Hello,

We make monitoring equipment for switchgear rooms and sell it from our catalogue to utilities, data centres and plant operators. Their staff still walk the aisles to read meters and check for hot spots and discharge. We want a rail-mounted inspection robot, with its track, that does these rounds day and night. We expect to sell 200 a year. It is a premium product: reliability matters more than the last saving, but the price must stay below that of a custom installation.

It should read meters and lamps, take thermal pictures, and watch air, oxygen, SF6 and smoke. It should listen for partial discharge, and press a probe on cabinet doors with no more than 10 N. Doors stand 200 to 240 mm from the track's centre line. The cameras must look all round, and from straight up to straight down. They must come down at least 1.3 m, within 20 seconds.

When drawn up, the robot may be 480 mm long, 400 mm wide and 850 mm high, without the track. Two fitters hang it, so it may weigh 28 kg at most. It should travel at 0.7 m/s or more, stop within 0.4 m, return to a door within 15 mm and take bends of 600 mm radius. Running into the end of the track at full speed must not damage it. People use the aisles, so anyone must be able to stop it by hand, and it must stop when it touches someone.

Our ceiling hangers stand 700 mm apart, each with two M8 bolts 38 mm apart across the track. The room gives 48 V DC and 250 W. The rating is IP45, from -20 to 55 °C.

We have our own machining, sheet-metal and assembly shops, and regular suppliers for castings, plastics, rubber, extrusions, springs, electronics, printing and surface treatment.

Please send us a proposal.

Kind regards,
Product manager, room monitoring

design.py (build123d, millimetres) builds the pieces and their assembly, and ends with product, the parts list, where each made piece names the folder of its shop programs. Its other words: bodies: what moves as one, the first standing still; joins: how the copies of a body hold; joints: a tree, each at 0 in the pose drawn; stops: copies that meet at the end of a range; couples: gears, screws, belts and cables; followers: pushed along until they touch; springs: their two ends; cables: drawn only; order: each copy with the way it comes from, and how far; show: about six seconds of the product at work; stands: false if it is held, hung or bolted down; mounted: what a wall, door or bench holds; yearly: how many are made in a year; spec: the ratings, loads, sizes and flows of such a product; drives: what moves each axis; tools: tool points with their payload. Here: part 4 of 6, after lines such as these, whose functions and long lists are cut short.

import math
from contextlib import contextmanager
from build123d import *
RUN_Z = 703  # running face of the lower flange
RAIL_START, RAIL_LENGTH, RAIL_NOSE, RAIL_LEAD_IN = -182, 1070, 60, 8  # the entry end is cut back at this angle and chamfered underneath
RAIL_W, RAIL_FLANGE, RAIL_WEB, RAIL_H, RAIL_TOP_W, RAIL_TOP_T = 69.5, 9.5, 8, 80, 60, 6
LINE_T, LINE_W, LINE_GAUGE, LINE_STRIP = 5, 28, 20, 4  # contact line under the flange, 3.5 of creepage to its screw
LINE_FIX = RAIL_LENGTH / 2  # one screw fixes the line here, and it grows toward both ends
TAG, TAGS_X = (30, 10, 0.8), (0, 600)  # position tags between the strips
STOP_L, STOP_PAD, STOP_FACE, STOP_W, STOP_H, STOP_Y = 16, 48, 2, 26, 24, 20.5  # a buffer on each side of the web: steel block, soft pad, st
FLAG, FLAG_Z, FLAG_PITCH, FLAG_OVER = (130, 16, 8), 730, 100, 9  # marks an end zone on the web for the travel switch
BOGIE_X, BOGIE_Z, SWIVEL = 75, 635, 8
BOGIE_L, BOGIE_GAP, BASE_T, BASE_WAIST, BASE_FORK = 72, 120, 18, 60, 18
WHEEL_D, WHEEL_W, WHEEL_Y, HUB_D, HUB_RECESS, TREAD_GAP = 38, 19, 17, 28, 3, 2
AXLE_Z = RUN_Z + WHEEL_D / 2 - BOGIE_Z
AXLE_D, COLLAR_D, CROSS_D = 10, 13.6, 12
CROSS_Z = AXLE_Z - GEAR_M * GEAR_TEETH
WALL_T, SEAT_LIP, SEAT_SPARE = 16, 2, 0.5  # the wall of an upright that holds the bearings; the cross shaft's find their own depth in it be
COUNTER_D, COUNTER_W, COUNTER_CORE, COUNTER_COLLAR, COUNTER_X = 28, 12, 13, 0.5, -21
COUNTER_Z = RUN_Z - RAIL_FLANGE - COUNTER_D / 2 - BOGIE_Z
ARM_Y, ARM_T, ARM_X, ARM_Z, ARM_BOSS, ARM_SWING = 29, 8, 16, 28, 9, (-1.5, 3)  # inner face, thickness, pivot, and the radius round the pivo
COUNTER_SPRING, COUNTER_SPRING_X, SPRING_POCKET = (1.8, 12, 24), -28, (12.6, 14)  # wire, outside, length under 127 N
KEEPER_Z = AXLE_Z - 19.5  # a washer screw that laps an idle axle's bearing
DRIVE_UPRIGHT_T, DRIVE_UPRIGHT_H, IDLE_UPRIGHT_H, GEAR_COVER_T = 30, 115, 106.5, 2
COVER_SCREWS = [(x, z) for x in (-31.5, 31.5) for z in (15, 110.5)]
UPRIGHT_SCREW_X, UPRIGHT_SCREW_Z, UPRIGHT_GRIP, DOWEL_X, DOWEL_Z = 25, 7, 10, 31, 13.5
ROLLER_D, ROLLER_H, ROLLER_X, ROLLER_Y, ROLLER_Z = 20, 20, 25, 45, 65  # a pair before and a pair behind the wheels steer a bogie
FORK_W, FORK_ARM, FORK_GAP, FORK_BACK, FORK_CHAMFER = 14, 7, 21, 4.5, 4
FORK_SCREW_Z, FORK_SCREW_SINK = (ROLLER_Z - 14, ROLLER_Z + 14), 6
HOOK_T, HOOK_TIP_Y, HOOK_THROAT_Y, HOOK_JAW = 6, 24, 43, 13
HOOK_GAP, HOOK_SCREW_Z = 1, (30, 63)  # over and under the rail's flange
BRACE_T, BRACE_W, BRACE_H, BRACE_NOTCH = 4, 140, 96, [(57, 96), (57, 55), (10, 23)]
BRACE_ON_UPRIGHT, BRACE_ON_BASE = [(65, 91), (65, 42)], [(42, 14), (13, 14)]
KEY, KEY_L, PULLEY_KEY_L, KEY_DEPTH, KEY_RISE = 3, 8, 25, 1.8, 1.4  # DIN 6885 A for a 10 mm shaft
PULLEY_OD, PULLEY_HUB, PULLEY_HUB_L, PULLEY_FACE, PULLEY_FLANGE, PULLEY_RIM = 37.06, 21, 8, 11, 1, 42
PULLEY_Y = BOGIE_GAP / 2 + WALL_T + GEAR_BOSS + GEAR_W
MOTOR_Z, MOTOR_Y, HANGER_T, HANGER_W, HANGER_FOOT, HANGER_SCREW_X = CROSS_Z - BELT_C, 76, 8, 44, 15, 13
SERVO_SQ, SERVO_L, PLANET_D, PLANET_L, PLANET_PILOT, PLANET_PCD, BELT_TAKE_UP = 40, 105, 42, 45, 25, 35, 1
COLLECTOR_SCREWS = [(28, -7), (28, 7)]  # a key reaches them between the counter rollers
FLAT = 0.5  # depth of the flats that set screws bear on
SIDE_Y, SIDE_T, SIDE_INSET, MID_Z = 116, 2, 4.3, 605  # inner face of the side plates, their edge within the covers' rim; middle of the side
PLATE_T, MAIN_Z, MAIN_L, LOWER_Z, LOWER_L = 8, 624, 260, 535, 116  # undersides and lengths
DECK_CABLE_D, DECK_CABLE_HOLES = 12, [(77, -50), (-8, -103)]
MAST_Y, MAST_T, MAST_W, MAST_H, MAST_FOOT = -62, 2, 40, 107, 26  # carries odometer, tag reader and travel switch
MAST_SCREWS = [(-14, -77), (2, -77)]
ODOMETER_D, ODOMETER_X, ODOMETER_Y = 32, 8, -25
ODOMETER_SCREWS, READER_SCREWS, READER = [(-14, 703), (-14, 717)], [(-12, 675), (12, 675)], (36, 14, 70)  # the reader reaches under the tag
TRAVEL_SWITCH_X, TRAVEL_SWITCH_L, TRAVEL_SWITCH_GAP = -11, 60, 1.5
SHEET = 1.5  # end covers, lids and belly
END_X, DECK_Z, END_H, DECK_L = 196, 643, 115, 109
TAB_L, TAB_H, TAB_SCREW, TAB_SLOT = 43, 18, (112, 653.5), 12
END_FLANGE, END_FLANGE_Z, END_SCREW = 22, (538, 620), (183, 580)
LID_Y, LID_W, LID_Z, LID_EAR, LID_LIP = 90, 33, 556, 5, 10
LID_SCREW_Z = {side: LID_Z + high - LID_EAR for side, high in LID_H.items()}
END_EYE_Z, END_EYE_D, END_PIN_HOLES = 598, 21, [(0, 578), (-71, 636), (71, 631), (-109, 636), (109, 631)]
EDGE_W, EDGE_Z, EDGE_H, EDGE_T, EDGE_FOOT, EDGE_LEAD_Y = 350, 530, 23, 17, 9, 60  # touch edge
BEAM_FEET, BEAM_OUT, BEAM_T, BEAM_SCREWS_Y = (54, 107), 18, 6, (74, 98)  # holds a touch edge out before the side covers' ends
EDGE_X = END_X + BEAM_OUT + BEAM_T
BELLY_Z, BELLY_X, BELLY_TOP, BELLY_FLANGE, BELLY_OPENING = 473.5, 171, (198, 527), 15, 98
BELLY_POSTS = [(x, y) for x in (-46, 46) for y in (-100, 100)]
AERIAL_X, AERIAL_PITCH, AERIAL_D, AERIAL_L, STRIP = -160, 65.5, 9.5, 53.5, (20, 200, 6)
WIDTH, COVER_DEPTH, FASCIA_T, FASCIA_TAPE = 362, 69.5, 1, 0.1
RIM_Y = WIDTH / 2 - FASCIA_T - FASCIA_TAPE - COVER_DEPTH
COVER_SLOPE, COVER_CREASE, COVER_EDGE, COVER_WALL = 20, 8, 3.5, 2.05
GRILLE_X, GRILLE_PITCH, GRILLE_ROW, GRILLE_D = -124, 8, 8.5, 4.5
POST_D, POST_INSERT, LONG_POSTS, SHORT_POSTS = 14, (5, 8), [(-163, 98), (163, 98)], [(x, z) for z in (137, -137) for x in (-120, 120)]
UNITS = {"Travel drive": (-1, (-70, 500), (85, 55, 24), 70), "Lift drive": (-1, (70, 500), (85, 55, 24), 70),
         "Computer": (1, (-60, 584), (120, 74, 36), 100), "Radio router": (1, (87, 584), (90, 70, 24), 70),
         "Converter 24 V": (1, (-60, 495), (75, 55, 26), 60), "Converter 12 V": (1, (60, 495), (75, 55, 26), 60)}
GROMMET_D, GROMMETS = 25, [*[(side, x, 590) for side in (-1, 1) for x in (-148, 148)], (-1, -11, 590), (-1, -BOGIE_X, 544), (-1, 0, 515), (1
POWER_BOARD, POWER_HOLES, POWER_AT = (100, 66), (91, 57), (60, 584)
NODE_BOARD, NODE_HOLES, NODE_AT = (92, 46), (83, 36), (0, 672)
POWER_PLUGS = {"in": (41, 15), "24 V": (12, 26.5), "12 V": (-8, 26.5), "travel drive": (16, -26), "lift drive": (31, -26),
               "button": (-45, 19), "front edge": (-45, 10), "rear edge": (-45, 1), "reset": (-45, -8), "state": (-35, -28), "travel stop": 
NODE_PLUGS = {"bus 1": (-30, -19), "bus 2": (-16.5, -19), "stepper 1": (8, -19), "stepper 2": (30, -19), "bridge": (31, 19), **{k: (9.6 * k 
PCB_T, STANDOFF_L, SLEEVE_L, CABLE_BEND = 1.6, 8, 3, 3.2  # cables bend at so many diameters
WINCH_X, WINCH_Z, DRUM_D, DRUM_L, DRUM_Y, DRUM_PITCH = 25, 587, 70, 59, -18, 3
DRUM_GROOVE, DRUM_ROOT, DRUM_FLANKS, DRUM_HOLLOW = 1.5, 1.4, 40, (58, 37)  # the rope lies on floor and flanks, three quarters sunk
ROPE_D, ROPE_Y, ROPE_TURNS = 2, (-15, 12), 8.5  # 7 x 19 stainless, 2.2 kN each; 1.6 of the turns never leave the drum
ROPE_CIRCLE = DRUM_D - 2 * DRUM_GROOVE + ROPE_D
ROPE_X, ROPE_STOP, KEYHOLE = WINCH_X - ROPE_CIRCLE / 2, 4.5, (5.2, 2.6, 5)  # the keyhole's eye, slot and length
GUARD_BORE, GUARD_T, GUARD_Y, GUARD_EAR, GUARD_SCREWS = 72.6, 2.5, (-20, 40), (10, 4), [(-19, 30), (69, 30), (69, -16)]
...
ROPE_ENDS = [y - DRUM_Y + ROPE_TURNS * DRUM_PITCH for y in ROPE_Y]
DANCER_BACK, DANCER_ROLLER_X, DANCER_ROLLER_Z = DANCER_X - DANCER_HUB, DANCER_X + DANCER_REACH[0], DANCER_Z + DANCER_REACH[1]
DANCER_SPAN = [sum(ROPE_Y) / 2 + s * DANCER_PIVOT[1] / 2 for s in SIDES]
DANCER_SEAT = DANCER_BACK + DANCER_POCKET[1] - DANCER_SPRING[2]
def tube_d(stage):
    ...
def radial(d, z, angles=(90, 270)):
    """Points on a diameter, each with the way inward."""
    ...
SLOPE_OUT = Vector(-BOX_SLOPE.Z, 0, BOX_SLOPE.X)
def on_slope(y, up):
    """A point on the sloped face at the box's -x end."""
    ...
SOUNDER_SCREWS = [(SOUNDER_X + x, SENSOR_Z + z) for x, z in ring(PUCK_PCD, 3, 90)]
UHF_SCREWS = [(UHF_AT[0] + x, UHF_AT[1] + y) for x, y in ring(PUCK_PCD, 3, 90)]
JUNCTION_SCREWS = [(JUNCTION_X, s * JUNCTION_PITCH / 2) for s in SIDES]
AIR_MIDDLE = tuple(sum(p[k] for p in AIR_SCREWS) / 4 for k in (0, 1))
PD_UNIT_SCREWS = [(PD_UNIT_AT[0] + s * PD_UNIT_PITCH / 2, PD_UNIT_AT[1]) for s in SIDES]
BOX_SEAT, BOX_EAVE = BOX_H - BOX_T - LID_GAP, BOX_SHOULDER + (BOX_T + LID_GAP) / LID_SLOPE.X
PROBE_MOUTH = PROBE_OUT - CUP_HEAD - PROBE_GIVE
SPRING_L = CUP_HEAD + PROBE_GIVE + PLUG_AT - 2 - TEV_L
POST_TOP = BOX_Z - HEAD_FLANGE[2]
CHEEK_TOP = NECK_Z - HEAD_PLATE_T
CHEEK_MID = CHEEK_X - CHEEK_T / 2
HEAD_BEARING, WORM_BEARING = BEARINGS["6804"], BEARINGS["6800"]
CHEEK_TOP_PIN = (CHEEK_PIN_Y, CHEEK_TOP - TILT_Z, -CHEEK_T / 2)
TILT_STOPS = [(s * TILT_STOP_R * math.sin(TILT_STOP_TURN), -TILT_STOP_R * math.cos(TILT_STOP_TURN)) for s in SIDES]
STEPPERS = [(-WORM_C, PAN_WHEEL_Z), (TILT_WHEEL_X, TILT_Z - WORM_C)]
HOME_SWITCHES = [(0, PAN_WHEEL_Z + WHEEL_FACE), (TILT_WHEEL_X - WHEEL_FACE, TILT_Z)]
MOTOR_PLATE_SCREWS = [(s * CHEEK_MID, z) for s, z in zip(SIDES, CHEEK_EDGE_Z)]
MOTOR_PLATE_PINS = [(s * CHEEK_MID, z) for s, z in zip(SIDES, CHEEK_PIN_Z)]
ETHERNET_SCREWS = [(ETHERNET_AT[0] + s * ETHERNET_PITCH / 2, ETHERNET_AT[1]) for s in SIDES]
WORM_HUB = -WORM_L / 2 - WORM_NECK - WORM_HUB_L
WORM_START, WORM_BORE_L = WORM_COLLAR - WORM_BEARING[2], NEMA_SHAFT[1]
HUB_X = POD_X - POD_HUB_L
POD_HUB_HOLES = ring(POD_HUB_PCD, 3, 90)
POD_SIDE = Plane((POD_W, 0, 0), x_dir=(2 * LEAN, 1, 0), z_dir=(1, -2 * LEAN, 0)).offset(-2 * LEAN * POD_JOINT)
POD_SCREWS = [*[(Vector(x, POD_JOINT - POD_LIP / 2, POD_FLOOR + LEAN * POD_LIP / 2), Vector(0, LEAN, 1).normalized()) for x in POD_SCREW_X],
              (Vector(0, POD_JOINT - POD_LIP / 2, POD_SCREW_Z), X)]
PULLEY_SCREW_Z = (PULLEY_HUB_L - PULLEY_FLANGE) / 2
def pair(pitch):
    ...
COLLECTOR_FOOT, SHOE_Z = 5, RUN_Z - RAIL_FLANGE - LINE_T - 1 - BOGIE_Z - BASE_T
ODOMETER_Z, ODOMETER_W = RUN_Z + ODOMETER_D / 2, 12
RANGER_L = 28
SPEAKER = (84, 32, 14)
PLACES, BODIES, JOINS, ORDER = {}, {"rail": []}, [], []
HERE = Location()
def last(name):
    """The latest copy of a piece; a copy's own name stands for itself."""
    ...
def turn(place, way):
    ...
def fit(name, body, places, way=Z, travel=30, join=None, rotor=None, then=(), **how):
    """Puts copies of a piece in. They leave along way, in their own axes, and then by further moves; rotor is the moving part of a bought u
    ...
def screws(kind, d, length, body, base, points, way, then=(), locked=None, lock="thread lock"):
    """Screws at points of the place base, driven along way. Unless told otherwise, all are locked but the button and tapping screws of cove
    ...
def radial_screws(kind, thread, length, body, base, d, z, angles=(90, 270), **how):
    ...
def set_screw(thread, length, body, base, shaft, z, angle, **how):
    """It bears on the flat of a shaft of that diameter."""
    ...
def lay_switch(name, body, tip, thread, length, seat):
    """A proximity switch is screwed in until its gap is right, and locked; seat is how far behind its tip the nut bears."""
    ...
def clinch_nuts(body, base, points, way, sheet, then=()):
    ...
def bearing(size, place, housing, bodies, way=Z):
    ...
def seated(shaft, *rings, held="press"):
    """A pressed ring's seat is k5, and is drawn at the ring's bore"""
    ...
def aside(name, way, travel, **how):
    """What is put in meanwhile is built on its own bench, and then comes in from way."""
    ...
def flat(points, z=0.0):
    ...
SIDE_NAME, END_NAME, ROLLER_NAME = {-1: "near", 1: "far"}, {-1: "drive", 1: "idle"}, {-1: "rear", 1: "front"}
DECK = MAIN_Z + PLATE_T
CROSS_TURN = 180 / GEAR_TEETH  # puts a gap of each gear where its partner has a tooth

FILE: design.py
def lay_gear(body, axis, pulley=False):
    """Key, gear and end screw on a shaft whose place counts from the wheel's inner face. Where a pulley follows, it shares the key and takes the screw."""
    key, length = ("Pulley key", PULLEY_KEY_L) if pulley else ("Shaft key", KEY_L)
    fit(key, body, axis * Pos(0, 0, GEAR_KEY + (length - KEY_L) / 2), Z, length + 12)
    fit("Axle gear", body, axis * Pos(0, 0, GEAR_SEAT), Z, length + 12)
    if not pulley:
        screws("Washer", 4, 8, body, axis, [(0, 0, GEAR_END + END_SHORT)], -Z)


def outward(end):
    """A bogie's base, with its -x end away from the other bogie."""
    return Pos(end * BOGIE_X, 0, BOGIE_Z) * Rot(0, 0, 90 + 90 * end)


def lay_counter_arms(end):
    """A clamp holds the arms down on their springs until both uprights are on."""
    bogie, base = f"{END_NAME[end]} bogie", outward(end)
    hands = [(f"{SIDE_NAME[side]} {END_NAME[end]} counter", -end * side) for side in SIDES]
    fit("Counter spring", bogie, [base * Pos(COUNTER_SPRING_X, s * (ARM_Y + ARM_T / 2), SPRING_FLOOR) for _, s in hands])
    with aside(f"{END_NAME[end]} counter arms", Z, 40):
        fit("Arm rod", bogie, base * frame((ARM_X, 0, ARM_Z), Y))
        for name, s in hands:
            body, middle = f"{name} arm", s * (ARM_Y + ARM_T / 2)
            with aside(body, turn(base, s * Y), 40):
                fit("Counter arm", body, base * frame((0, middle + ARM_T / 2, 0), -Y, X))
                fit("Arm bush", body, base * frame((ARM_X, s * ARM_Y, ARM_Z), s * Y), Z, 10, ("Counter arm", "press"))
                fit("Counter roller core", body, base * frame((COUNTER_X, s * ARM_Y, COUNTER_Z), -s * Y), Z, 10, rotor=("Counter roller", f"{name} roller"))
                screws("Washer", 4, 8, body, base, [(COUNTER_SPRING_X, middle, SPRING_SEAT)], Z)


def upright_place(base, side):
    return base * Rot(0, 0, 90 - 90 * side) * Pos(0, BOGIE_GAP / 2, 0)


def wheel_axis(base, side):
    return base * frame((0, side * WHEEL_Y, AXLE_Z), side * Y, Z)


def lay_upright(end, side, base):
    """An upright with its load wheel, two guide rollers and safety hook."""
    bogie, wheel, driven = f"{END_NAME[end]} bogie", f"{SIDE_NAME[side]} {END_NAME[end]} wheel", end < 0
    upright, axle = ("Drive upright", "Drive axle") if driven else ("Idle upright", "Idle axle")
    plate, axis = upright_place(base, side), wheel_axis(base, side)
    with aside(f"{wheel} upright", side * Y, 50):
        fit(upright, bogie, plate)
        inner = bearing("3200", axis * Pos(0, 0, AXLE_SEAT), upright, (bogie, wheel))
        fit(axle, wheel, axis, -Z, 40)
        seated(axle, inner)
        for s in SIDES:
            roller = base * Pos(s * ROLLER_X, side * ROLLER_Y, ROLLER_Z) * Rot(0, 0, 90 - 90 * side)
            fit("Roller fork", bogie, roller, -Y)
            fit("Roller sleeve", bogie, roller, -Y, rotor=("Guide roller", f"{SIDE_NAME[side]} {END_NAME[end]} {ROLLER_NAME[s]} roller"))
            screws("Countersunk", 5, 35, bogie, roller, [(0, 0, FORK_GAP / 2 + FORK_ARM)], -Z)
        screws("Cap", 4, 16, bogie, plate, [(s * ROLLER_X, WALL_T - FORK_SCREW_SINK, z) for s in SIDES for z in FORK_SCREW_Z], -Y)
        fit("Safety hook", bogie, base * frame(((BOGIE_L + (1 - side) * HOOK_T) / 2, 0, 0), side * X, side * Y), side * Z)
        screws("Button", 5, 16, bogie, base, [(BOGIE_L / 2 + HOOK_T, side * (BOGIE_GAP + WALL_T) / 2, z) for z in HOOK_SCREW_Z], -X, locked=True)
        fit("Shaft key", wheel, axis * Pos(0, 0, WHEEL_KEY), X, 4, (axle, "press"))
        with aside(wheel, -side * Y, 30):
            fit("Wheel hub", wheel, axis)
            fit("Tyre", wheel, axis, join=("Wheel hub", "overmould"))
        screws("Washer", 4, 8, wheel, axis, [(0, 0, HUB_RECESS)], Z)
        if not driven:
            screws("Washer", 4, 8, wheel, axis, [(0, 0, GEAR_SEAT)], -Z)
            screws("Washer", 4, 8, bogie, plate, [(0, WALL_T, KEEPER_Z)], -Y)
    screws("Cap", 5, 20, bogie, plate, [(s * UPRIGHT_SCREW_X, UPRIGHT_GRIP, UPRIGHT_SCREW_Z) for s in SIDES], -Y)


def lay_gearing(base):
    """Both bearings go on the cross shaft while its ends are bare, so that an anvil backs it; gears, covers and pulley follow."""
    bogie, shaft = "drive bogie", base * frame((0, 0, CROSS_Z), Y, Z) * Rot(0, 0, CROSS_TURN)
    ends = {side: shaft * Rot(90 - 90 * side, 0, 0) * Pos(0, 0, WHEEL_Y) for side in SIDES}
    fit("Cross shaft", "cross shaft", shaft, Z, BOGIE_GAP + 4 * DRIVE_UPRIGHT_T)
    for k, cross in enumerate(ends.values(), 1):
        seated("Cross shaft", bearing("6900", cross * Pos(0, 0, GEAR_SEAT - BEARINGS["6900"][2]), f"Drive upright-{k}", (bogie, "cross shaft")))
    for side, cross in ends.items():
        lay_gear(f"{SIDE_NAME[side]} drive wheel", wheel_axis(base, side))
        lay_gear("cross shaft", cross, pulley=side > 0)
        cover = upright_place(base, side) * frame((0, DRIVE_UPRIGHT_T, 0), Y, -X)
        fit("Gear cover" if side < 0 else "Far gear cover", bogie, cover)
        screws("Button", 3, 8, bogie, cover, flat(COVER_SCREWS, GEAR_COVER_T), -Z)
    fit("Shaft pulley", "cross shaft", ends[1] * Pos(0, 0, PULLEY_Y - WHEEL_Y), Z, 25)
    screws("Washer", 4, 8, "cross shaft", ends[1], [(0, 0, PULLEY_END - WHEEL_Y)], -Z)


def lay_bogie(end):
    bogie, base = f"{END_NAME[end]} bogie", Pos(end * BOGIE_X, 0, BOGIE_Z)
    pivot = Pos(end * BOGIE_X, 0, DECK)
    fit("Bogie pad", "trolley", [Pos(x, y, DECK) for x, y in BOGIE_PADS if x * end > 0], Z, 10)
    with aside(bogie, Z, 100):
        fit("Bogie base", bogie, outward(end))
        inner = bearing("3202", base * Pos(0, 0, BASE_T - BEARINGS["3202"][2]), "Bogie base", (bogie, "trolley"))
        fit("Swivel pin", "trolley", pivot, Z, 45)
        seated("Swivel pin", inner)
        fit("Swivel spacer", "trolley", pivot, -Z)
        fit("Dowel", bogie, [base * frame((i * DOWEL_X, j * (BOGIE_GAP / 2 - 6), DOWEL_Z), j * Y) for j in SIDES for i in SIDES], Z, 10, ("Bogie base", "press"))
        lay_counter_arms(end)
        if end > 0:
            fit("Collector", bogie, base * Pos(0, 0, BASE_T))
            screws("Cap", 4, 12, bogie, base, flat(COLLECTOR_SCREWS, BASE_T + COLLECTOR_FOOT), -Z)
        for side in SIDES:
            lay_upright(end, side, base)
        if end < 0:
            lay_gearing(base)
            brace = base * frame((-BOGIE_L / 2 - BRACE_T, 0, 0), X, Y)
            fit("Brace", bogie, brace, -Z)
            screws("Cap", 3, 10, bogie, brace, [(s * y, z, 0) for y, z in BRACE_ON_UPRIGHT + BRACE_ON_BASE for s in SIDES], Z)
            fit("Motor hanger", bogie, base * frame((0, MOTOR_Y, MOTOR_Z), Y, -X), -Y)
            screws("Cap", 5, 20, bogie, base, [(s * HANGER_SCREW_X, (BOGIE_GAP + WALL_T) / 2, -HANGER_T) for s in SIDES], Z)
    fit("Swivel nut", "trolley", frame((end * BOGIE_X, 0, MAIN_Z), -Z), Z, 20)


def lay_travel_drive():
    axis = frame((-BOGIE_X, 0, BOGIE_Z + MOTOR_Z), Y, Z)
    shaft = axis * Rot(0, 0, 180 + CROSS_TURN)
    fit("Travel motor", "drive bogie", axis * Pos(0, 0, MOTOR_Y), -Z, 40, rotor=("Travel motor shaft", "travel motor shaft"))
    PLACES["Travel motor shaft"] = [shaft * Pos(0, 0, MOTOR_Y)]
    screws("Hex", 4, 16, "drive bogie", axis, flat(ring(PLANET_PCD, 4, 45), MOTOR_Y + HANGER_T), -Z)  # a spanner reaches them behind the pulley, to tension the belt
    with aside("belt and pulley", Y, 25):  # the belt is hung round the flanged pulley first, and slides sideways on to the plain one
        fit("Motor pulley", "travel motor shaft", shaft * Pos(0, 0, PULLEY_Y))
        fit("Travel belt", "drive bogie", axis * Pos(0, 0, PULLEY_END - PULLEY_FACE / 2), -X, 15, then=[20 * Y])
    set_screw(4, 5, "travel motor shaft", shaft, AXLE_D, PULLEY_Y + PULLEY_SCREW_Z, 0)


def on_winch(y, side=1):
    return frame((WINCH_X, y, WINCH_Z), side * Y, -side * X)


def bearing_radius(bore, head):
    """How far from a bore's axis a flat head lies on its wall."""
    return math.sqrt(bore ** 2 - head ** 2) / 2


SLACK_TIP_X = DANCER_BACK - SWITCH_GAP


def lay_dancer(body, y):
    tip, roller = frame((SLACK_TIP_X, y, DANCER_ROLLER_Z), X, Z), frame((DANCER_ROLLER_X, y, DANCER_ROLLER_Z), Y, X)
    seat = DANCER_WALL[0] - SWITCH_GAP
    with aside(f"{body} switch", -X, 12):
        lay_switch("Slack switch", "trolley", tip, 5, SLACK_SWITCH_L, seat + DANCER_WALL[1])
    fit("Switch nut M5", "trolley", tip * Pos(0, 0, -seat), Z, seat + 2, then=[-15 * Z])
    fit("Dancer spring", "trolley", frame((DANCER_SEAT, y, DANCER_Z + DANCER_SPRING_Z), X), Z, DANCER_BACK - DANCER_SEAT + 0.5, then=[-40 * Z])
    with aside(body, -Z, 60, path=[[DANCER_POCKET[1] + 0.3, 0, 0], [0, 0, -60]]):
        fit("Dancer arm", body, Pos(DANCER_X, y, DANCER_Z))
        fit("Dancer target", body, frame((DANCER_BACK, y, DANCER_ROLLER_Z), X), -Z, 10, ("Dancer arm", "glue"))
        fit("Dancer roller", f"{body} roller", roller, X, 15)
        fit("Dancer pin", body, roller * Pos(0, 0, -DANCER_PIN[1] / 2), Z, DANCER_W + 2, ("Dancer arm", "glue"))


def lay_winch():
    near, far = on_winch(BRACKET_Y[0], -1), on_winch(BRACKET_Y[1])
    with aside("winch", -Z, 60):
        fit("Winch bracket", "trolley", far)
        first = bearing("6900", far, "Winch bracket", ("trolley", "winch shaft"), -Z)
        fit("Winch shaft", "winch shaft", on_winch(0), -Z, 60)
        fit("Winch key", "winch shaft", on_winch(WINCH_KEY_Y), X, 4, ("Winch shaft", "press"))
        fit("Lift motor", "trolley", far * Pos(0, 0, BRACKET_T), Z, 50, rotor=("Lift motor output", "winch shaft"))
        screws("Countersunk", 5, 16, "trolley", far, flat(ring(WORM_BOX_PCD, 4, 45)), Z)
        with aside("drum", -Y, 130):
            fit("Rope drum", "drum", on_winch(DRUM_Y))
            fit("Rope stop", "drum", [on_winch(DRUM_Y) * frame((-bearing_radius(DRUM_HOLLOW[0], ROPE_STOP), 0, z), X) for z in ROPE_ENDS], Z, 1, then=[-KEYHOLE[2] * Z, 15 * X])
        fit("Drum nut", "trolley", on_winch(NUT_Y), -Z, 50)
        with aside("near winch bracket", -Y, 20):
            fit("Winch bracket", "trolley", near)
            second = bearing("6900", near, "Winch bracket", ("trolley", "winch shaft"), -Z)
        seated("Winch shaft", first, second)
    screws("Countersunk", 5, 16, "trolley", HERE, flat(WINCH_SCREWS, DECK), -Z)
    with aside("rope guard", -Z, 100):
        fit("Rope guard", "trolley", HERE)
        for side, y in zip(SIDES, ROPE_Y):
            lay_dancer(f"{SIDE_NAME[side]} dancer", y)
        fit("Dancer pivot", "trolley", frame((DANCER_X, DANCER_SPAN[0], DANCER_Z), Y), -Z, DANCER_PIVOT[1] + 2, ("Rope guard", "glue"))
        sheave = frame((SHEAVE_X, 0, SHEAVE_Z), Y, X)
        fit("Roller sleeve", "trolley", sheave, Y, rotor=("Guide roller", "cable roller"))
        fit("Roller pin", "trolley", sheave * Pos(0, 0, -SHEAVE_PIN[1] / 2), Z, SHEAVE_PIN[1] + 2, ("Rope guard", "glue"))
    screws("Button", 4, 10, "trolley", HERE, flat(GUARD_SCREWS, MAIN_Z - GUARD_EAR[1]), Z)


def lay_reel():
    fit("Cable reel", "trolley", frame((REEL_X, REEL_Y, REEL_Z), Y, -X), -Y, 100)
    screws("Countersunk", 4, 16, "trolley", HERE, flat(REEL_SCREWS, DECK), -Z)


TRAVEL_SWITCH_Y = -RAIL_WEB / 2 - FLAG[2] - TRAVEL_SWITCH_GAP


def lay_mast():
    with aside("sensor mast", Z, 150):
        fit("Sensor mast", "trolley", Pos(0, MAST_Y, DECK))
        fit("Odometer", "trolley", frame((ODOMETER_X, MAST_Y, ODOMETER_Z), Y, -X), rotor=("Odometer wheel", "odometer wheel"))
        fit("Tag reader", "trolley", frame((0, MAST_Y, READER_SCREWS[0][1]), Y, -X))
        screws("Button", 3, 6, "trolley", HERE, [(x, MAST_Y - MAST_T, z) for x, z in ODOMETER_SCREWS + READER_SCREWS], Y)
        tip, seat = frame((TRAVEL_SWITCH_X, TRAVEL_SWITCH_Y, FLAG_Z), Y, X), TRAVEL_SWITCH_Y - MAST_Y
        with aside("travel switch", -Y, TRAVEL_SWITCH_L):
            lay_switch("Travel switch", "trolley", tip, 8, TRAVEL_SWITCH_L, seat + MAST_T)
        fit("Switch nut M8", "trolley", tip * Pos(0, 0, -seat), Z, seat + 2)
    screws("Button", 4, 8, "trolley", HERE, flat(MAST_SCREWS, DECK + MAST_T), -Z, locked=True)


def on_side(side, x, z, out=0.0):
    """A place on a side plate's outer face, or further out."""
    return frame((x, side * (SIDE_Y + SIDE_T + out), z), side * Y, X)


def lay_board(name, body, place, pattern, sheet, then=()):
    fit("Board standoff", body, [place * Pos(x, y, -STANDOFF_L) for x, y in corners(pattern)], -Z, 10, (sheet, "press"))
    fit(name, body, place, then=then)
    screws("Button", 3, 6, body, place, flat(corners(pattern), PCB_T), -Z)


def lay_side_plate(side):
    plate = f"{SIDE_NAME[side].title()} side plate"
    with aside(plate.lower(), side * Y, 40):
        fit(plate, "trolley", frame((0, side * (SIDE_Y + SIDE_T / 2) + SIDE_T / 2, MID_Z), -Y, X))
        if side < 0:
            lay_board("Power board", "trolley", on_side(side, *POWER_AT, STANDOFF_L - SIDE_T), POWER_HOLES, plate)
            lay_board("Node board", "trolley", on_side(side, *NODE_AT, STANDOFF_L - SIDE_T), NODE_HOLES, plate)
        for name, (on, spot, _, _) in UNITS.items():
            if on == side:
                fit(name, "trolley", on_side(side, *spot))
                screws("Button", 3, 6, "trolley", HERE, [(x, side * SIDE_Y, z) for x, z in unit_screws(name)], side * Y, locked=True)
        for k, (on, x, z) in enumerate(GROMMETS, 1):
            if on == side:
                fit(f"Grommet {k}", "trolley", on_side(side, x, z), Z, 10, (plate, "snap"))
    screws("Button", 4, 10, "trolley", HERE, [(x, side * (SIDE_Y + SIDE_T), z) for x, z in CHASSIS_SCREWS], -side * Y, locked=True)


def lay_ranger(name, body, place, wall, then=()):
    fit(name, body, place, Z, RANGER_L + 5)
    fit("Ranger nut", body, place * frame((0, 0, -wall), -Z), Z, RANGER_L, then=then)


def lay_end_cover(end):
    cover = Rot(0, 0, 90 + 90 * end) * Pos(-END_X, 0, DECK_Z)
    with aside(f"{END_NAME[end]} end cover", end * X, 130):
        fit("End cover", "trolley", cover)
        for s in SIDES:
            clinch_nuts("trolley", cover, [(END_X - END_SCREW[0], s * (SIDE_Y - SHEET), END_SCREW[1] - DECK_Z)], -s * Y, "End cover")
        clinch_nuts("trolley", cover, [(SHEET, s * LID_Y, LID_SCREW_Z[s] - DECK_Z) for s in SIDES], X, "End cover")
        lay_ranger("End ranger", "trolley", cover * frame((0, 0, END_EYE_Z - DECK_Z), -X), SHEET)
        fit("Edge beam", "trolley", cover * Pos(0, 0, EDGE_Z - DECK_Z), -X)
        screws("Button", 4, 10, "trolley", cover, [(SHEET, s * y, EDGE_Z + EDGE_H / 2 - DECK_Z) for y in BEAM_SCREWS_Y for s in SIDES], -X, locked=True)
        fit("Touch edge", "trolley", cover * Pos(END_X - EDGE_X, 0, EDGE_Z - DECK_Z), -X, join=("Edge beam", "glue"))
        for s, lid in zip(SIDES, ("Tall lid", "Short lid")):
            fit(lid, "trolley", cover * Pos(0, s * LID_Y, LID_Z - DECK_Z), -X)
        screws("Button", 3, 6, "trolley", cover, [(-SHEET, s * LID_Y, LID_SCREW_Z[s] - DECK_Z) for s in SIDES], X)
    for s in SIDES:
        screws("Button", 3, 8, "trolley", cover, [(END_X - x, s * (SIDE_Y + SIDE_T), z - DECK_Z) for x, z in (TAB_SCREW, END_SCREW)], -s * Y)
        fit("Tab nut", "trolley", cover * frame((END_X - TAB_SCREW[0], s * (SIDE_Y - SHEET), TAB_SCREW[1] - DECK_Z), -s * Y), Z, 6)


def lay_side_cover(side):
    cover = frame((0, side * RIM_Y, MID_Z), side * Y, X)
    face, inside = cover * Pos(0, 0, COVER_DEPTH + FASCIA_TAPE), cover * Pos(0, 0, COVER_DEPTH - COVER_WALL)
    with aside(f"{SIDE_NAME[side]} cover", side * Y, 80):
        fit("Side cover", "trolley", cover)
        fit("Fascia", "trolley", face, join=("Side cover", "glue"))
        fit("Light bar", "trolley", face * Pos(LIGHT_X, 0, 0), join=("Side cover", "glue"))
        for name, x in (("Status lamp", LIGHT_X), ("Speaker", GRILLE_X)):
            fit(name, "trolley", inside * Pos(x, 0, 0) * Rot(180, 0, 0), join=("Side cover", "glue"))
        for name, posts in (("Long post", LONG_POSTS), ("Short post", SHORT_POSTS)):
            for x, z in posts:
                foot = frame((x, side * (SIDE_Y + SIDE_T), MID_Z + z), side * Y, -side * math.copysign(1, z) * X)
                fit(name, "trolley", foot, -Z, join=("Side cover", "glue"))
                fit("Post insert", "trolley", foot * Rot(180, 0, 0), Z, 10, (name, "press"))
        fit("Cover gasket", "trolley", cover, -Z, 15, ("Side cover", "glue"))
    for up in SIDES:
        points = [(x, side * SIDE_Y, MID_Z + z) for x, z in LONG_POSTS + SHORT_POSTS if z * up > 0]
        screws("Button", 4, 8, "trolley", HERE, points, side * Y, [-5 * side * Y, 70 * up * Z])


def lay_belly():
    fit("Belly post", "trolley", [Pos(x, y, BELLY_Z + SHEET) for x, y in BELLY_POSTS], -Z, 10)
    with aside("belly", -Z, 400):
        fit("Belly", "trolley", Pos(0, 0, BELLY_Z))
        fit("Aerial strip", "trolley", Pos(AERIAL_X, 0, BELLY_Z - STRIP[2]), -Z)
        fit("Aerial", "trolley", [Pos(x, y, BELLY_Z - STRIP[2]) for x, y in AERIALS], -Z)
        fit("Aerial nut", "trolley", [Pos(x, y, BELLY_Z + SHEET) for x, y in AERIALS], Z, 70)
        for end in SIDES:
            spot, way = belly_eye(end)
            lay_ranger("Ranger", "trolley", frame(spot + Z * BELLY_Z, way), SHEET)
    screws("Button", 4, 8, "trolley", HERE, flat(BELLY_POSTS, BELLY_Z), Z, locked=True)


STAGE_BODY = ["trolley", *[f"stage {k}" for k in range(1, STAGES)], "box"]
FOOT = Pos(0, 0, TUBE_Z)
STUD_TIP, HITCH_SEAT = -2, HITCH_NUT_H + HITCH_WASHER[2]
ROPE_END_BODY = [f"{SIDE_NAME[side]} rope end" for side in SIDES]
TOP_SWITCH_X = -tube_d(1) / 2 - TOP_SWITCH_GAP


def lay_tube(stage):
    """A tube with the band on its top, and in its foot the band that guides the next one."""
    body, d = STAGE_BODY[stage], tube_d(stage)
    foot = FOOT if stage else FOOT * Pos(0, 0, OVERRUN)
    fit(f"Tube {stage}", body, foot)
    if stage:
        fit(f"Top band {stage}", body, foot * Pos(0, 0, TUBE_L - TOP_BAND), Z, TOP_BAND + 5, (f"Tube {stage}", "glue"))
        fit("Band pin", body, [foot * frame(spot, -way) for spot, way in radial(d, TUBE_L - TOP_BAND / 2)], Z, 8, (f"Tube {stage}", "press"))
    if stage < STAGES:
        band = f"Foot band {stage + 1}"
        with aside(band.lower(), -Z, FOOT_BAND + 5):
            fit(band, body, foot, join=(f"Tube {stage}", "glue"))
            fit("Column key", body, foot * Pos(tube_d(stage + 1) / 2 - COLUMN_KEY_IN, 0, FOOT_BAND / 2), X, 6, (band, "glue"))
        seat = 2 * bearing_radius(d - 2 * TUBE_WALL, BAND_PIN_HEAD)
        fit("Band pin", body, [foot * frame(spot, way) for spot, way in radial(seat, BAND_PIN_Z)], Z, 8, (f"Tube {stage}", "press"), then=[-25 * Z])
    else:
        back = bearing_radius(d, MAGNET[0]) - SUNK - MAGNET[1]
        fit("Switch magnet", body, FOOT * frame((-back, 0, MAGNET_Z), -X), Z, 10, (f"Tube {stage}", "glue"))
        with aside("rope anchor", -Z, 50):
            fit("Rope anchor", body, FOOT)
            for end, spot in zip(ROPE_END_BODY, ROPE_STUDS):
                for name, on, z in (("Rope stud", end, STUD_TIP), ("Rope spring", body, HITCH_SEAT), ("Rope washer", end, HITCH_NUT_H)):
                    fit(name, on, FOOT * Pos(*spot, z), -Z, 50)
                fit("Rope nut", end, FOOT * frame((*spot, HITCH_NUT_H), -Z), Z, 10)
        radial_screws("Countersunk", 2.5, 8, body, FOOT, d - 2 * SUNK, ANCHOR_SCREW_Z, ANCHOR_SCREWS)


def lay_column():
    flange = Pos(0, 0, LOWER_Z)
    with aside("column", -Z, 30):
        lay_tube(0)
        for stage in range(1, STAGES + 1):
            with aside(f"tube {stage}", Z, TUBE_L + 15):
                lay_tube(stage)
        fit("Carrier", "box", FOOT * Pos(0, 0, -CARRIER_T), -Z)
        screws("Countersunk", 4, 16, "box", FOOT, flat(ANCHOR_BOLTS, -CARRIER_T), Z)
        fit("Column flange", "trolley", flange)
        radial_screws("Button", 4, 10, "trolley", flange, TUBE_D, -FLANGE_T - FLANGE_SCREW_Z, FLANGE_SCREWS)
    for end in SIDES:
        screws("Cap", 5, 12, "trolley", flange, [(x, y, -FLANGE_T) for x, y in ring(FLANGE_PCD, 4, 45) if x * end > 0], Z, [250 * end * X])
    under, seat = flange * Pos(0, 0, -FLANGE_T), TOP_SWITCH_X - SWITCH_BRACKET_X[0]
    with aside("top switch", -X, 30):
        tip = frame((TOP_SWITCH_X, 0, TOP_SWITCH_Z), X, Z)
        fit("Switch bracket", "trolley", under)
        with aside("top switch body", -X, seat + 2):
            lay_switch("Limit switch", "trolley", tip, 12, TOP_SWITCH_L, seat)
        fit("Switch nut M12", "trolley", tip * Pos(0, 0, SWITCH_BRACKET[2] - seat), Z, seat + 2)
    screws("Button", 3, 6, "trolley", under, flat(SWITCH_BRACKET_SCREWS, -SWITCH_BRACKET[2]), Z, locked=True)


BOX = Pos(0, 0, BOX_Z)


def on_wall(x, z=SENSOR_Z, out=0.0):
    """A place on the box's near wall, looking out."""
    return BOX * frame((x, -BOX_W / 2 - out, z), -Y, X)


CONTACT_REACH = SPRING_L - PROBE_GIVE - SWITCH_GAP  # the switch sees the sensor's back just before the cup bottoms


def lay_probe():
    guide, mouth, tip = (on_wall(PROBE_X, out=out) for out in (0, PROBE_MOUTH, PROBE_OUT))
    back = on_wall(PROBE_X, out=BOX_T - BOX_W)
    fit("Probe guide", "box", guide, Z, 50)
    fit("Guide nut", "box", guide * frame((0, 0, -BOX_T), -Z), Z, 45)
    fit("Push rod case", "box", back, Z, 270, rotor=("Push rod", "probe"))
    screws("Button", 4, 8, "box", back, [(0, z, -BOX_T) for z in ACTUATOR_SCREW_Z], Z, locked=True)
    with aside("probe", -Y, 200):
        fit("Probe tube", "probe", mouth)
        with aside("probe plug", -Y, 60):
            fit("Probe plug", "probe", mouth * Pos(0, 0, -PLUG_AT))
            fit("Lead sleeve", "probe", mouth * Pos(PLUG_HOLE_X, 0, -PLUG_AT), Z, 20, ("Probe plug", "press"))
            lay_switch("Contact switch", "probe", mouth * Pos(-PLUG_HOLE_X, 0, CONTACT_REACH - PLUG_AT), 5, CONTACT_SWITCH_L, CONTACT_REACH + PLUG_L)
        radial_screws("Countersunk", 2.5, 8, "probe", mouth, PROBE_D - 2 * SUNK, -PLUG_AT - PLUG_L / 2)
        fit("Probe spring", "probe", mouth * Pos(0, 0, -PLUG_AT), Z, 60)
        with aside("probe tip", -Y, 50):
            fit("Probe cup", "probe tip", tip)
            fit("TEV sensor", "probe tip", tip, -Z, 60)
        fit("Cup pin", "probe", [mouth * frame(spot, -way) for spot, way in radial(PROBE_D - 2 * SUNK, -PROBE_PIN)], Z, 8, ("Probe tube", "press"))

def lay_box():
    fit("Sensor box", "box", BOX)
    fit("Lid standoff", "box", [BOX * Pos(x, y, BOX_SEAT - BOX_T) for x, y in BOX_LID_SCREWS], -Z, 6, ("Sensor box", "press"))
    for name in ("Left corner seal", "Right corner seal"):
        fit(name, "box", [BOX, BOX * Rot(0, 0, 180)], join=("Sensor box", "glue"), in_place="poured")
    fit("Vent patch", "box", BOX * frame(on_slope(VENT_Y, DOME_UP) - SLOPE_OUT * BOX_T, -SLOPE_OUT), join=("Sensor box", "glue"))
    plate = on_wall(PD_X)
    clinch_nuts("box", plate, flat(pair(2 * PD_SCREW), -BOX_T), -Z, "Sensor box", [25 * Y, 90 * Z])
    with aside("transducers", -Y, 30):
        fit("Transducer plate", "box", plate)
        fit("Transducer", "box", [plate * Pos(x, y, 0) for x, y in PD_DISCS], -Z, join=("Transducer plate", "glue"))
    screws("Button", 3, 8, "box", plate, flat(pair(2 * PD_SCREW), BOX_T), -Z)
    fit("Microphone", "box", on_wall(MIC_X, out=-BOX_T) * Rot(180, 0, 0), join=("Sensor box", "glue"))
    fit("Sounder", "box", on_wall(SOUNDER_X, out=-BOX_T) * Rot(0, 180, 0))
    screws("Button", 3, 6, "box", BOX, [(x, -BOX_W / 2, z) for x, z in SOUNDER_SCREWS], Y)
    fit("UHF antenna", "box", BOX * frame((*UHF_AT, 0), -Z, -X))
    screws("Button", 3, 6, "box", BOX, flat(UHF_SCREWS, BOX_T), -Z)
    fit("Air duct", "box", BOX, join=("Sensor box", "glue"), **{"path": [[30, 0, 0], [0, 0, BOX_H]]})
    fit("Air sensor", "box", BOX * frame(on_slope(*AIR_MIDDLE) - SLOPE_OUT * BOX_T, -SLOPE_OUT, Y))
    screws("Button", 3, 6, "box", BOX, [on_slope(*p) for p in AIR_SCREWS], -SLOPE_OUT)
    fit("Smoke sensor", "box", BOX * frame(on_slope(DOME_Y, DOME_UP) - SLOPE_OUT * BOX_T, SLOPE_OUT), -Z, join=("Sensor box", "glue"))
    for end in SIDES:
        eyes = BOX * frame((end * BOX_L / 2, 0, EYES_Z), end * X, Y)
        fit("Twin ranger", "box", eyes)
        fit("Twin ranger nut", "box", eyes * frame((0, 0, -BOX_T), -Z), Z, 18)
    for name, (x, y) in zip(("Oxygen module", "SF6 module"), GAS_AT):
        fit(name, "box", BOX * Pos(x, y, BOX_T))
    fit("Vent cap", "box", [BOX * Pos(x, y, -VENT_CAP_H) for x, y in GAS_AT], -Z)
    lay_ranger("Ranger", "box", BOX * frame((*DOWN_RANGER_AT, 0), -Z), BOX_T, [-20 * Y, 90 * Z])
    fit("Discharge unit", "box", BOX * Pos(*PD_UNIT_AT, BOX_T))
    screws("Button", 3, 6, "box", BOX, flat(PD_UNIT_SCREWS), Z)
    lay_board("Node board", "box", BOX * Pos(*BOX_BOARD_AT, STANDOFF_L), NODE_HOLES, "Sensor box", [-10 * Y, 90 * Z])
    fit("Cable junction", "box", BOX * frame((JUNCTION_X, 0, BOX_T), Z, Y), Z, BOX_H)
    screws("Button", 3, 6, "box", BOX, flat(JUNCTION_SCREWS), Z)
    button = BOX * frame((BUTTON_X, BOX_W / 2, BUTTON_Z), Y, X)
    fit("Stop button body", "box", button, Z, 20, rotor=("Stop button head", "stop button"))
    fit("Stop button nut", "box", button * frame((0, 0, -BOX_T), -Z), Z, 25, then=[80 * Z])
    fit("Stop button contacts", "box", button, -Z, 6, then=[80 * Z])
    lay_probe()
    with aside("head", -Z, 30):
        lay_head()
    screws("Button", 4, 8, "box", BOX, flat(HEAD_FLANGE_SCREWS[:1], BOX_T), -Z, locked=True)
    fit("Box well", "box", BOX * Pos(0, 0, BOX_T), Z, BOX_H, ("Sensor box", "glue"))
    fit("Notch seal", "box", BOX * Pos(WELL_W / 2, 0, BOX_T), X, 4, then=[BOX_H * Z])
    fit("Cable clip", "box", BOX * Pos(*HEAD_FLANGE_SCREWS[1], BOX_T))
    screws("Button", 4, 10, "box", BOX, flat(HEAD_FLANGE_SCREWS[1:], BOX_T + 2), -Z, locked=True)
    with aside("box lid", Z, 30):
        fit("Box lid", "box", BOX * Pos(0, 0, BOX_H))
        for name in ("Lid gasket", "Well gasket"):
            fit(name, "box", BOX * Pos(0, 0, BOX_H), -Z, 20, ("Box lid", "glue"))


TILT = frame((0, 0, TILT_Z), X, -Z)
MOTOR_PLATE = frame((0, -CHEEK_W / 2, TILT_Z), -Y, X)
HOME_TIP_Y = FLAT - SHAFT_D / 2 - HOME_FLAG - SWITCH_GAP


def lay_pod(side, camera):
    pod, hub = Pos(side * POD_X, 0, TILT_Z), frame((side * HUB_X, 0, TILT_Z), side * X, side * Y)
    shell, bezel, middle = f"{camera.title()} pod", f"{camera.title()} bezel", side * POD_W / 2
    handed = lambda v: Vector(side * v.X, v.Y, v.Z)
    with aside(f"{camera} pod", side * X, 40):
        fit(shell, "pods", pod)
        for name, under, thick, bed in (("Vent membrane", FASCIA_T, MEMBRANE_T, shell), ("Pod vent", 0, FASCIA_T, "Vent membrane")):
            face = POD_SIDE.offset(-under - (side + 1) / 2 * thick)
            fit(name, "pods", pod * frame(handed(face.origin), side * handed(face.z_dir), handed(face.x_dir)), side * Z, join=(bed, "glue"))
        with aside(f"{camera} camera", Y, 80):
            fit("Camera seat", "pods", hub * Pos(0, 0, POD_HUB_L + POD_WALL))
            fit(f"{camera.title()} camera", "pods", pod * Pos(middle, CAMERA_FRONT, LENS_Z[camera]), Z, 50)
            screws("Button", 3, 10, "pods", pod, [(middle, y, SHELF_Z - SHELF_T) for y in CAMERA_SCREW_Y], Z, locked=True)
        fit("Pod hub", "pods", hub, -Z)
        screws("Cap", 3, 25, "pods", hub, flat(POD_HUB_HOLES, HUB_SCREW_SINK), Z)
        fit("Hub seal", "pods", frame((side * POD_X, 0, TILT_Z), -side * X), Z, POD_HUB_L + 5, ("Pod hub", "press"))
        with aside(f"{camera} bezel", turn(HERE, handed(POD_SIDE.x_dir)), 100):
            fit(bezel, "pods", pod)
            fit(f"{camera.title()} window", "pods", pod * frame((middle, POD_FRONT - 2, LENS_Z[camera]), Y), join=(bezel, "glue"))
            fit("White lamp" if side < 0 else "Head microphone", "pods", pod * frame((middle, POD_FRONT, LAMP_Z), Y), join=(bezel, "glue"))
        for spot, way in POD_SCREWS:
            screws("Tapping", 2.9, 9.5, "pods", pod, [handed(spot)], handed(way))
    set_screw(4, 10, "pods", hub, SHAFT_D, HUB_SCREW_X - HUB_X, 270, lock="nylon patch")


def lay_worm_wheel(body, place, way, travel):
    fit("Worm wheel", body, place, way, travel)
    set_screw(4, HOME_FLAG, body, place, SHAFT_D, WHEEL_FACE, 90)


def lay_head():
    fit("Pan neck", "head", Pos(0, 0, NECK_Z))
    fit("Neck seal", "head", Pos(0, 0, NECK_Z + NECK_RING_Z), -Z, 6)
    fit("Pan seal", "head", Pos(0, 0, NECK_Z + NECK_H - SEAL[2]), join=("Pan neck", "press"))
    upper = bearing("6804", Pos(0, 0, PAN_BEARINGS[1]), "Pan neck", ("head", "box"), -Z)
    fit("Pan post", "box", Pos(0, 0, POST_TOP), Z, 70)
    fit("Pan spacer", "box", Pos(0, 0, PAN_BEARINGS[0] + HEAD_BEARING[2]), -Z, 50)
    seated("Pan post", upper, bearing("6804", Pos(0, 0, PAN_BEARINGS[0]), "Pan neck", ("head", "box"), -Z))
    fit(f"Circlip {SHAFT_D}", "box", frame((0, 0, PAN_BEARINGS[0]), -Z, X), join=("Pan post", "snap"))
    fit("Head plate", "head", Pos(0, 0, CHEEK_TOP), -Z)
    screws("Cap", 4, 12, "head", HERE, flat(ring(NECK_PCD, 4, 45), CHEEK_TOP), Z)
    fit(f"Circlip {SHAFT_D}", "box", Pos(0, 0, PAN_WHEEL_Z + 1.5 * WHEEL_FACE), -Z, join=("Pan post", "snap"))
    lay_worm_wheel("box", frame((0, 0, PAN_WHEEL_Z), Z, -X), -Z, 20)
    fit("Slip ring", "box", Pos(0, 0, PAN_WHEEL_Z - WHEEL_FACE / 2), -Z, join=("Pan post", "glue"), rotor=("Slip ring rotor", "slip ring"))
    fit("Post seal", "box", Pos(0, 0, POST_TOP - POST_SEAL_L), Z, 12, ("Pan post", "press"))
    with aside("tilt axle", -Z, 40):
        fit("Tilt shaft", "pods", TILT)
        fit("Head pin", "pods", TILT * frame((TILT_PIN_R, 0, TILT_PIN_X), X), Z, 10, ("Tilt shaft", "press"))
        fit(f"Circlip {SHAFT_D}", "pods", TILT * frame((0, 0, TILT_WHEEL_X - 1.5 * WHEEL_FACE), -Z, Y), -Z, 60, ("Tilt shaft", "snap"))
        lay_worm_wheel("pods", frame((TILT_WHEEL_X, 0, TILT_Z), -X, -Z), -Z, 60)
        for s in SIDES:
            cheek = frame((s * CHEEK_X, 0, TILT_Z), s * X, s * Y)
            fit("Cheek", "head", cheek, Z, 40)
            seated("Tilt shaft", bearing("6804", cheek * Pos(0, 0, -HEAD_BEARING[2]), "Cheek", ("head", "pods")))
            fit(f"Circlip {SHAFT_D}", "pods", cheek, join=("Tilt shaft", "snap"))
            fit("Head pin", "head", cheek * frame(Vector(CHEEK_TOP_PIN) - Y * (PIN_L - HEAD_PLATE_T + 1), Y), Z, 12, ("Cheek", "press"))
            if s < 0:
                fit("Head pin", "head", [cheek * Pos(x, y, -CHEEK_T - PIN_L / 2) for x, y in TILT_STOPS], Z, 20, ("Cheek", "press"))
    screws("Countersunk", 3, 12, "head", HERE, [(s * CHEEK_MID, y, NECK_Z) for s in SIDES for y in CHEEK_SCREW_Y[:2]], -Z)
    with aside("head motors", -Y, 60, path=[[-3, 0, -3], [0, -60, 0]]):
        fit("Motor plate", "head", MOTOR_PLATE)
        for axis, (x, z), toward in zip(("pan", "tilt"), STEPPERS, (X, Z)):
            motor, worm = (frame((x, y, z), Y, toward) for y in (-CHEEK_W / 2 - MOTOR_PLATE_T, 0))
            inner = bearing("6800", worm * Pos(0, 0, WORM_START), "Motor plate", ("head", f"{axis} worm"), -Z)
            fit("Worm", f"{axis} worm", worm)
            seated("Worm", inner, held="glue")
            fit("Stepper", "head", motor, -Z, rotor=("Stepper shaft", f"{axis} worm"))
            screws("Countersunk", 2.5, 12, "head", motor, flat(corners((NEMA_PITCH,) * 2), MOTOR_PLATE_T), -Z)
            set_screw(3, 4, f"{axis} worm", worm, NEMA_SHAFT[0], WORM_HUB + WORM_HUB_L / 2, 0)
        fit("Ethernet switch", "head", MOTOR_PLATE * Pos(ETHERNET_AT[0], ETHERNET_AT[1] - TILT_Z, MOTOR_PLATE_T))
        screws("Countersunk", 3, 12, "head", MOTOR_PLATE, [(x, z - TILT_Z, 0) for x, z in ETHERNET_SCREWS], Z, lock="nylon patch")
    for k, (x, z) in enumerate(MOTOR_PLATE_PINS):
        fit("Head pin", "head", MOTOR_PLATE * Pos(x, z - TILT_Z, -PIN_L / 2), Z, 20)
        JOINS.append([last("Head pin"), f"Cheek-{k + 1}", "press"])
    screws("Cap", 3, 14, "head", MOTOR_PLATE, [(x, z - TILT_Z, MOTOR_PLATE_T) for x, z in MOTOR_PLATE_SCREWS], -Z)
    for x, z in HOME_SWITCHES:
        lay_switch("Home switch", "head", frame((x, HOME_TIP_Y, z), Y), 5, HOME_SWITCH_L, HOME_TIP_Y + CHEEK_W / 2 + MOTOR_PLATE_T)
    board = frame((0, CHEEK_W / 2 + SLEEVE_L, TILT_Z), Y, -X)
    fit("Board sleeve", "head", [board * Pos(x, y, -SLEEVE_L) for x, y in corners(NODE_HOLES)])
    fit("Node board", "head", board)
    screws("Button", 3, 10, "head", board, flat(corners(NODE_HOLES), PCB_T), -Z)
    fit("Head shell", "head", HERE, Z, 130)
    screws("Button", 3, 16, "head", HERE, [(s * CHEEK_MID, CHEEK_SCREW_Y[2], HEAD_TOP) for s in SIDES], -Z)
    fit("Head flange", "box", Pos(0, 0, POST_TOP))
    screws("Countersunk", 4, 12, "box", HERE, flat(ring(POST_PCD, 4, 45), BOX_Z), -Z)
    lay_pod(-1, "zoom")
    lay_pod(1, "thermal")
    fit("Head cap", "head", HERE, -Z, 50)
    screws("Cap", 3, 10, "head", HERE, [(s * CHEEK_MID, 0, CHEEK_Z - 3) for s in SIDES], Z)


def lay_robot():
    fit("Main plate", "trolley", Pos(0, 0, MAIN_Z))
    lay_winch()
    for end in SIDES:
        lay_bogie(end)
    lay_travel_drive()
    lay_reel()
    lay_mast()
    fit("Lower plate", "trolley", Pos(0, 0, LOWER_Z), -Z, 40)
    for side in SIDES:
        lay_side_plate(side)
    lay_column()
    for end in SIDES:
        lay_end_cover(end)
    lay_belly()
    for side in SIDES:
        lay_side_cover(side)
    with aside("sensor box", -Z, 150):
        lay_box()
    for s in SIDES:
        screws("Cap", 5, 16, "box", HERE, [(i * CARRIER_SCREW, s * CARRIER_SCREW, TUBE_Z) for i in SIDES], -Z, [110 * Z, 250 * s * Y])
    screws("Button", 3, 8, "box", BOX, flat(BOX_LID_SCREWS, BOX_H), -Z)  # once the flat cable is plugged in


def lay_stops(end):
    for side in SIDES:
        place = Pos(STOP_X[end], side * STOP_Y, RUN_Z) * Rot(0, 0, 90 + 90 * end)
        with aside(f"{SIDE_NAME[side]} {END_NAME[end]} buffer", end * X, 80):
            fit("Rail stop", "rail", place)
            fit("Stop pad", "rail", place, X, join=("Rail stop", "glue"))
            fit("Stop face", "rail", place, X, join=("Stop pad", "glue"))
        screws("Cap", 6, 20, "rail", place, [(0, 0, -RAIL_FLANGE)], Z)


fit("Rail", "rail", Pos(RAIL_START, 0, RUN_Z))
fit("Contact line", "rail", Pos(RAIL_START, 0, RUN_Z - RAIL_FLANGE), X, RAIL_LENGTH)
screws("Countersunk", 4, 16, "rail", HERE, [(RAIL_START + LINE_FIX, 0, RUN_Z - RAIL_FLANGE - LINE_T)], Z, locked=False)
fit("Rail tag", "rail", [frame((x, 0, RUN_Z - RAIL_FLANGE - LINE_T), -Z, X) for x in TAGS_X], join=("Contact line", "glue"))
fit("Limit flag", "rail", [frame((x, -RAIL_WEB / 2, FLAG_Z), -Y, X) for x in FLAGS_X], Z, 40)
screws("Button", 5, 16, "rail", HERE, [(x, RAIL_WEB / 2, FLAG_Z) for x in FLAG_SCREWS], -Y, locked=True)
lay_stops(1)
with aside("robot", -X, 400):
    lay_robot()
lay_stops(-1)


# ======== Ropes and cables ========

CABLES = []
COVER_IN = RIM_Y + COVER_DEPTH - COVER_WALL


def cable(d, through, finish="black rubber"):
    CABLES.append({"d": d, "finish": finish, "through": [[body, *([round(v, 3) for v in u] for u in (at, way))] for body, at, way in through]})


def bends(d, *stations):
    """A way from corner to corner, each rounded; a name among the corners is the body that holds those after it."""
    held = []
    for station in stations:
        if isinstance(station, str):
            body = station
        else:
            held.append((body, Vector(station)))
    ways = [(b - a).normalized() for (_, a), (_, b) in zip(held, held[1:])]
    through = [(*held[0], ways[0])]
    for (body, corner), before, after in zip(held[1:], ways, ways[1:]):
        reach = CABLE_BEND * d * math.tan(math.radians(before.get_angle(after)) / 2)
        through += [(body, corner - before * reach, before), (body, corner + after * reach, after)] if reach > 0.1 else [(body, corner, after)]
    return [*through, (*held[-1], ways[-1])]


def coil(place, radius, pitch, turns, bodies, first=0):
    """A right-hand helix about the place's z, from its far end, or first sixths of a turn on, down to +x at z = 0; the bodies share its length."""
    count, through = round(6 * turns), []
    for k in (first, *range(1, count + 1)):
        out = X.rotate(Axis.Z, 60 * (count - k))
        at, way = out * radius + Z * pitch * (count - k) / 6, -(Z.cross(out) * 2 * math.pi * radius + Z * pitch).normalized()
        through.append((bodies[int(k) * len(bodies) // (count + 1)], (place * Pos(at)).position, turn(place, way)))
    return through


def lead(d, *stations):
    cable(d, bends(d, *stations))


def plug(board, copy, socket, rise):
    """A board's socket and the point above it."""
    place, at = PLACES[board][copy - 1], (POWER_PLUGS if board == "Power board" else NODE_PLUGS)[socket]
    return [(place * Pos(*at, PCB_T + up)).position for up in (0, rise)]


def power_plug(socket, rise):
    return plug("Power board", 1, socket, rise)


def node_plug(body, socket, rise):
    return plug("Node board", ("trolley", "box", "head").index(body) + 1, socket, rise)


def across(x, z, *ys):
    return [(x, y, z) for y in ys]


for y, stud, body in zip(ROPE_Y, ROPE_STUDS, ROPE_END_BODY):
    end = [("drum", (WINCH_X + r, y + ROPE_TURNS * DRUM_PITCH, WINCH_Z), X) for r in (DRUM_HOLLOW[0] / 2 - ROPE_STOP, ROPE_CIRCLE / 2 - ROPE_D)]
    cable(ROPE_D, end + coil(on_winch(y), ROPE_CIRCLE / 2, DRUM_PITCH, ROPE_TURNS, ["winch shaft"], 0.2)
          + [*[("trolley", (DANCER_ROLLER_X + (DANCER_ROLLER[0] + ROPE_D) / 2, y, z), -Z) for z in (DANCER_ROLLER_Z, LOWER_Z)],
             *[(on, (*stud, TUBE_Z + STUD_TIP + STUD[1] + STUD[2] + up), -Z) for on, up in (("box", 10), (body, 0))]], "steel")

# 48 V: collector, drives, motors with their brakes and encoders, converters
lead(5, "idle bogie", (95, 0, 665), (77, 0, 665), (77, -22, 672), "trolley", (*DECK_CABLE_HOLES[0], 672), (*DECK_CABLE_HOLES[0], 588), *across(142.5, 588, -70, -148),
     *power_plug("in", 22.4)[::-1])
lead(4.5, "trolley", *power_plug("travel drive", 34), *across(-38, 518, -160, -142))
lead(4.5, "trolley", *power_plug("lift drive", 34), *across(91, 518, -160, -142))
lead(6, "trolley", *across(-BOGIE_X, 505, -142, -166), *across(-BOGIE_X, 544, -166, -94), "drive bogie", *across(-BOGIE_X, BOGIE_Z + MOTOR_Z, -94, MOTOR_Y - PLANET_L - SERVO_L))
lead(6, "trolley", *across(105, 518, -142, -166), *across(149, 584, -166, -60), *across(149, 564, -10, 54.5))
lead(4, "trolley", *power_plug("24 V", 31), *across(144, 595, -157, 162), *across(-35, 512, 162, 144))
lead(4, "trolley", *power_plug("12 V", 38), (120, -164, 602), *across(149.5, 591, -164, 170), *across(85, 512, 164, 144))
# stop loop: button (by way of the reel), touch edges, reset, state, and on to both drives
lead(3, "trolley", *across(REEL_X, 600, REEL_Y, -36), (149, -64, 600.5), *across(149, 597.3, -100, -168), *power_plug("button", 42.4)[::-1])
lead(3, "trolley", (EDGE_X, -EDGE_LEAD_Y, 541.5), (170, -EDGE_LEAD_Y, 541.5), *across(154, 595, -80, -172), *power_plug("front edge", 46)[::-1])
lead(3, "trolley", (-EDGE_X, EDGE_LEAD_Y, 541.5), (-175, EDGE_LEAD_Y, 541.5), (-150, -76, 521), (-60, -88, 520), *across(-5, 520, -92, -145), (-6, -145, 546), (-7, -157, 583),
     *power_plug("rear edge", 31.4)[::-1])
lead(2.5, "trolley", (-120, 138, 589.5), *across(-142.5, 589.5, 138, -170), *power_plug("reset", 44.4)[::-1])
lead(2.5, "trolley", *power_plug("state", 30), *node_plug("trolley", 6, 30)[::-1])  # pin to pin: 1 open at the power board, 2 the relay's state, 3 ground
lead(2.5, "trolley", *power_plug("travel stop", 26), *across(-38, 500, -151.6, -142))
lead(2.5, "trolley", *power_plug("lift stop", 26), *across(47, 510, -151.6, -142))
# to the drives' limit inputs: the travel switch, both slack-rope switches and the top switch
lead(2.5, "trolley", *across(TRAVEL_SWITCH_X, FLAG_Z, TRAVEL_SWITCH_Y - TRAVEL_SWITCH_L, -105), (-11, -105, 645), *across(-14, 595, -105, -146), (-12, -146, 560), (-95, -151, 556), *across(-95, 510, -151, -142))
for y, (x, turn_y, z) in zip(ROPE_Y, ((-66, -78, 520), (-73, -72, 510))):
    lead(2, "trolley", (SLACK_TIP_X - SLACK_SWITCH_L, y, DANCER_ROLLER_Z), (x, y, DANCER_ROLLER_Z), (x, turn_y, z), *across(5, z, turn_y, -160), *across(35, z, -160, -142))
lead(2.5, "trolley", (TOP_SWITCH_X - TOP_SWITCH_L, 0, TOP_SWITCH_Z), (-96, 0, TOP_SWITCH_Z), (-96, -84, 509), *across(-4, 509, -88, -165), *across(35, 500, -163, -142))
# 12 V and 24 V to computer and router, Ethernet between them, and the aerials
lead(4, "trolley", (97.5, 130, 495), (124, 130, 495), (124, 130, 549))
lead(4, "trolley", (22.5, 140, 500), (-14, 140, 500), (-14, 140, 547))
lead(4, "trolley", (-97.5, 130, 486), (-130, 130, 486), (-112, 130, 522), (-112, 130, 547))
lead(5, "trolley", (-25, 130, 621), (-25, 130, 670), (67, 130, 670), (67, 130, 619))  # 30 mm straight at each RJ45 plug
for (x, y), socket, (u, z), (turn_y, turn_z) in zip(AERIALS, (556, 572, 588), ((10, 506), (5, 511), (1, 505)), ((62, 494), (72, 491), (82, 496))):  # 20 mm straight at each SMA plug
    lead(2.8, "trolley", (42, 131, socket), (3 + u, 131, socket), *across(u, z, 131, turn_y), (-100 - turn_y / 3, turn_y, turn_z), (x, y, turn_z), (x, y, 480.5))
# from the computer: CAN to both drives, the bus, the reel, speakers, far lamp and the four rangers
lead(4, "trolley", (-120, 135, 583.5), *across(-146, 583.5, 135, -136), (-146, -136, 505), (-112.5, -136, 505))
lead(4, "trolley", (-27.5, -130, 500), (27.5, -130, 500))
lead(4, "trolley", (-120, 135, 596), *across(-145.5, 596, 135, -146), (-145.5, -146, 653), *node_plug("trolley", "bus 1", 20)[::-1])
lead(5, "trolley", (0, 146, 570), (110, 146, 570), *across(143.3, 588.5, 146, 50), *across(REEL_X, 588.5, 50, REEL_Y + REEL_W))
lead(2.5, "trolley", (-120, 151, 590), *across(-148.5, 590, 151, -153), *across(GRILLE_X, MID_Z, -153, SPEAKER[2] - COVER_IN))
lead(2.5, "trolley", (-100, 140, 621), (-100, 140, 640), (-100, COVER_IN - 2.5, 640), (-100, COVER_IN - 2.5, 621))
lead(2.5, "trolley", *across(LIGHT_X, MID_Z, 154, COVER_IN - 3))
lead(3, "trolley", (-120, 146, 595), *across(-152.5, 595, 146, 70), (-157, 0, END_EYE_Z), (RANGER_L - END_X, 0, END_EYE_Z))
lead(3, "trolley", (0, 147, 603), (152, 147, 603), *across(152, 596, 124, 70), (157, 0, END_EYE_Z), (END_X - RANGER_L, 0, END_EYE_Z))
for end, start in ((-1, [(-120, 146, 586), *across(-153, 586, 146, 40)]), (1, [(0, 150, 587), *across(154, 587, 150, 30)])):
    spot, way = belly_eye(end)
    lead(3, "trolley", *start, (end * 156, 22, 545), *[spot + Z * BELLY_Z - way * (RANGER_L + out) for out in (22, 0)])
# the trolley's node board: odometer, tag reader and near lamp
lead(3, "trolley", *across(-14, 710, MAST_Y, -99), (-8, -99.5, 645), *across(-9, 596, -100, -150), *node_plug("trolley", 3, 24)[::-1])
lead(1.4, "trolley", *node_plug("trolley", 3, 14), *node_plug("trolley", 4, 14)[::-1])  # the odometer's second channel goes on past the first plug to an input of its own
lead(3, "trolley", *across(0, READER_SCREWS[0][1], MAST_Y, -103), (-4.5, -104, 645), *across(-3.7, 587, -104, -140), *node_plug("trolley", "bus 2", 14)[::-1])
lead(2.5, "trolley", *node_plug("trolley", "bridge", 39), *across(LIGHT_X, 628, -164, 3 - COVER_IN))

# The flat cable: from its reel over a roller, down between the ropes, and out under the carrier through a seal and a clamp to the junction
BOX_FLOOR, JUNCTION_TOP = BOX_Z + BOX_T, BOX_Z + BOX_T + JUNCTION[2]
JUNCTION_FACE = JUNCTION_X - JUNCTION[1] / 2 + 4
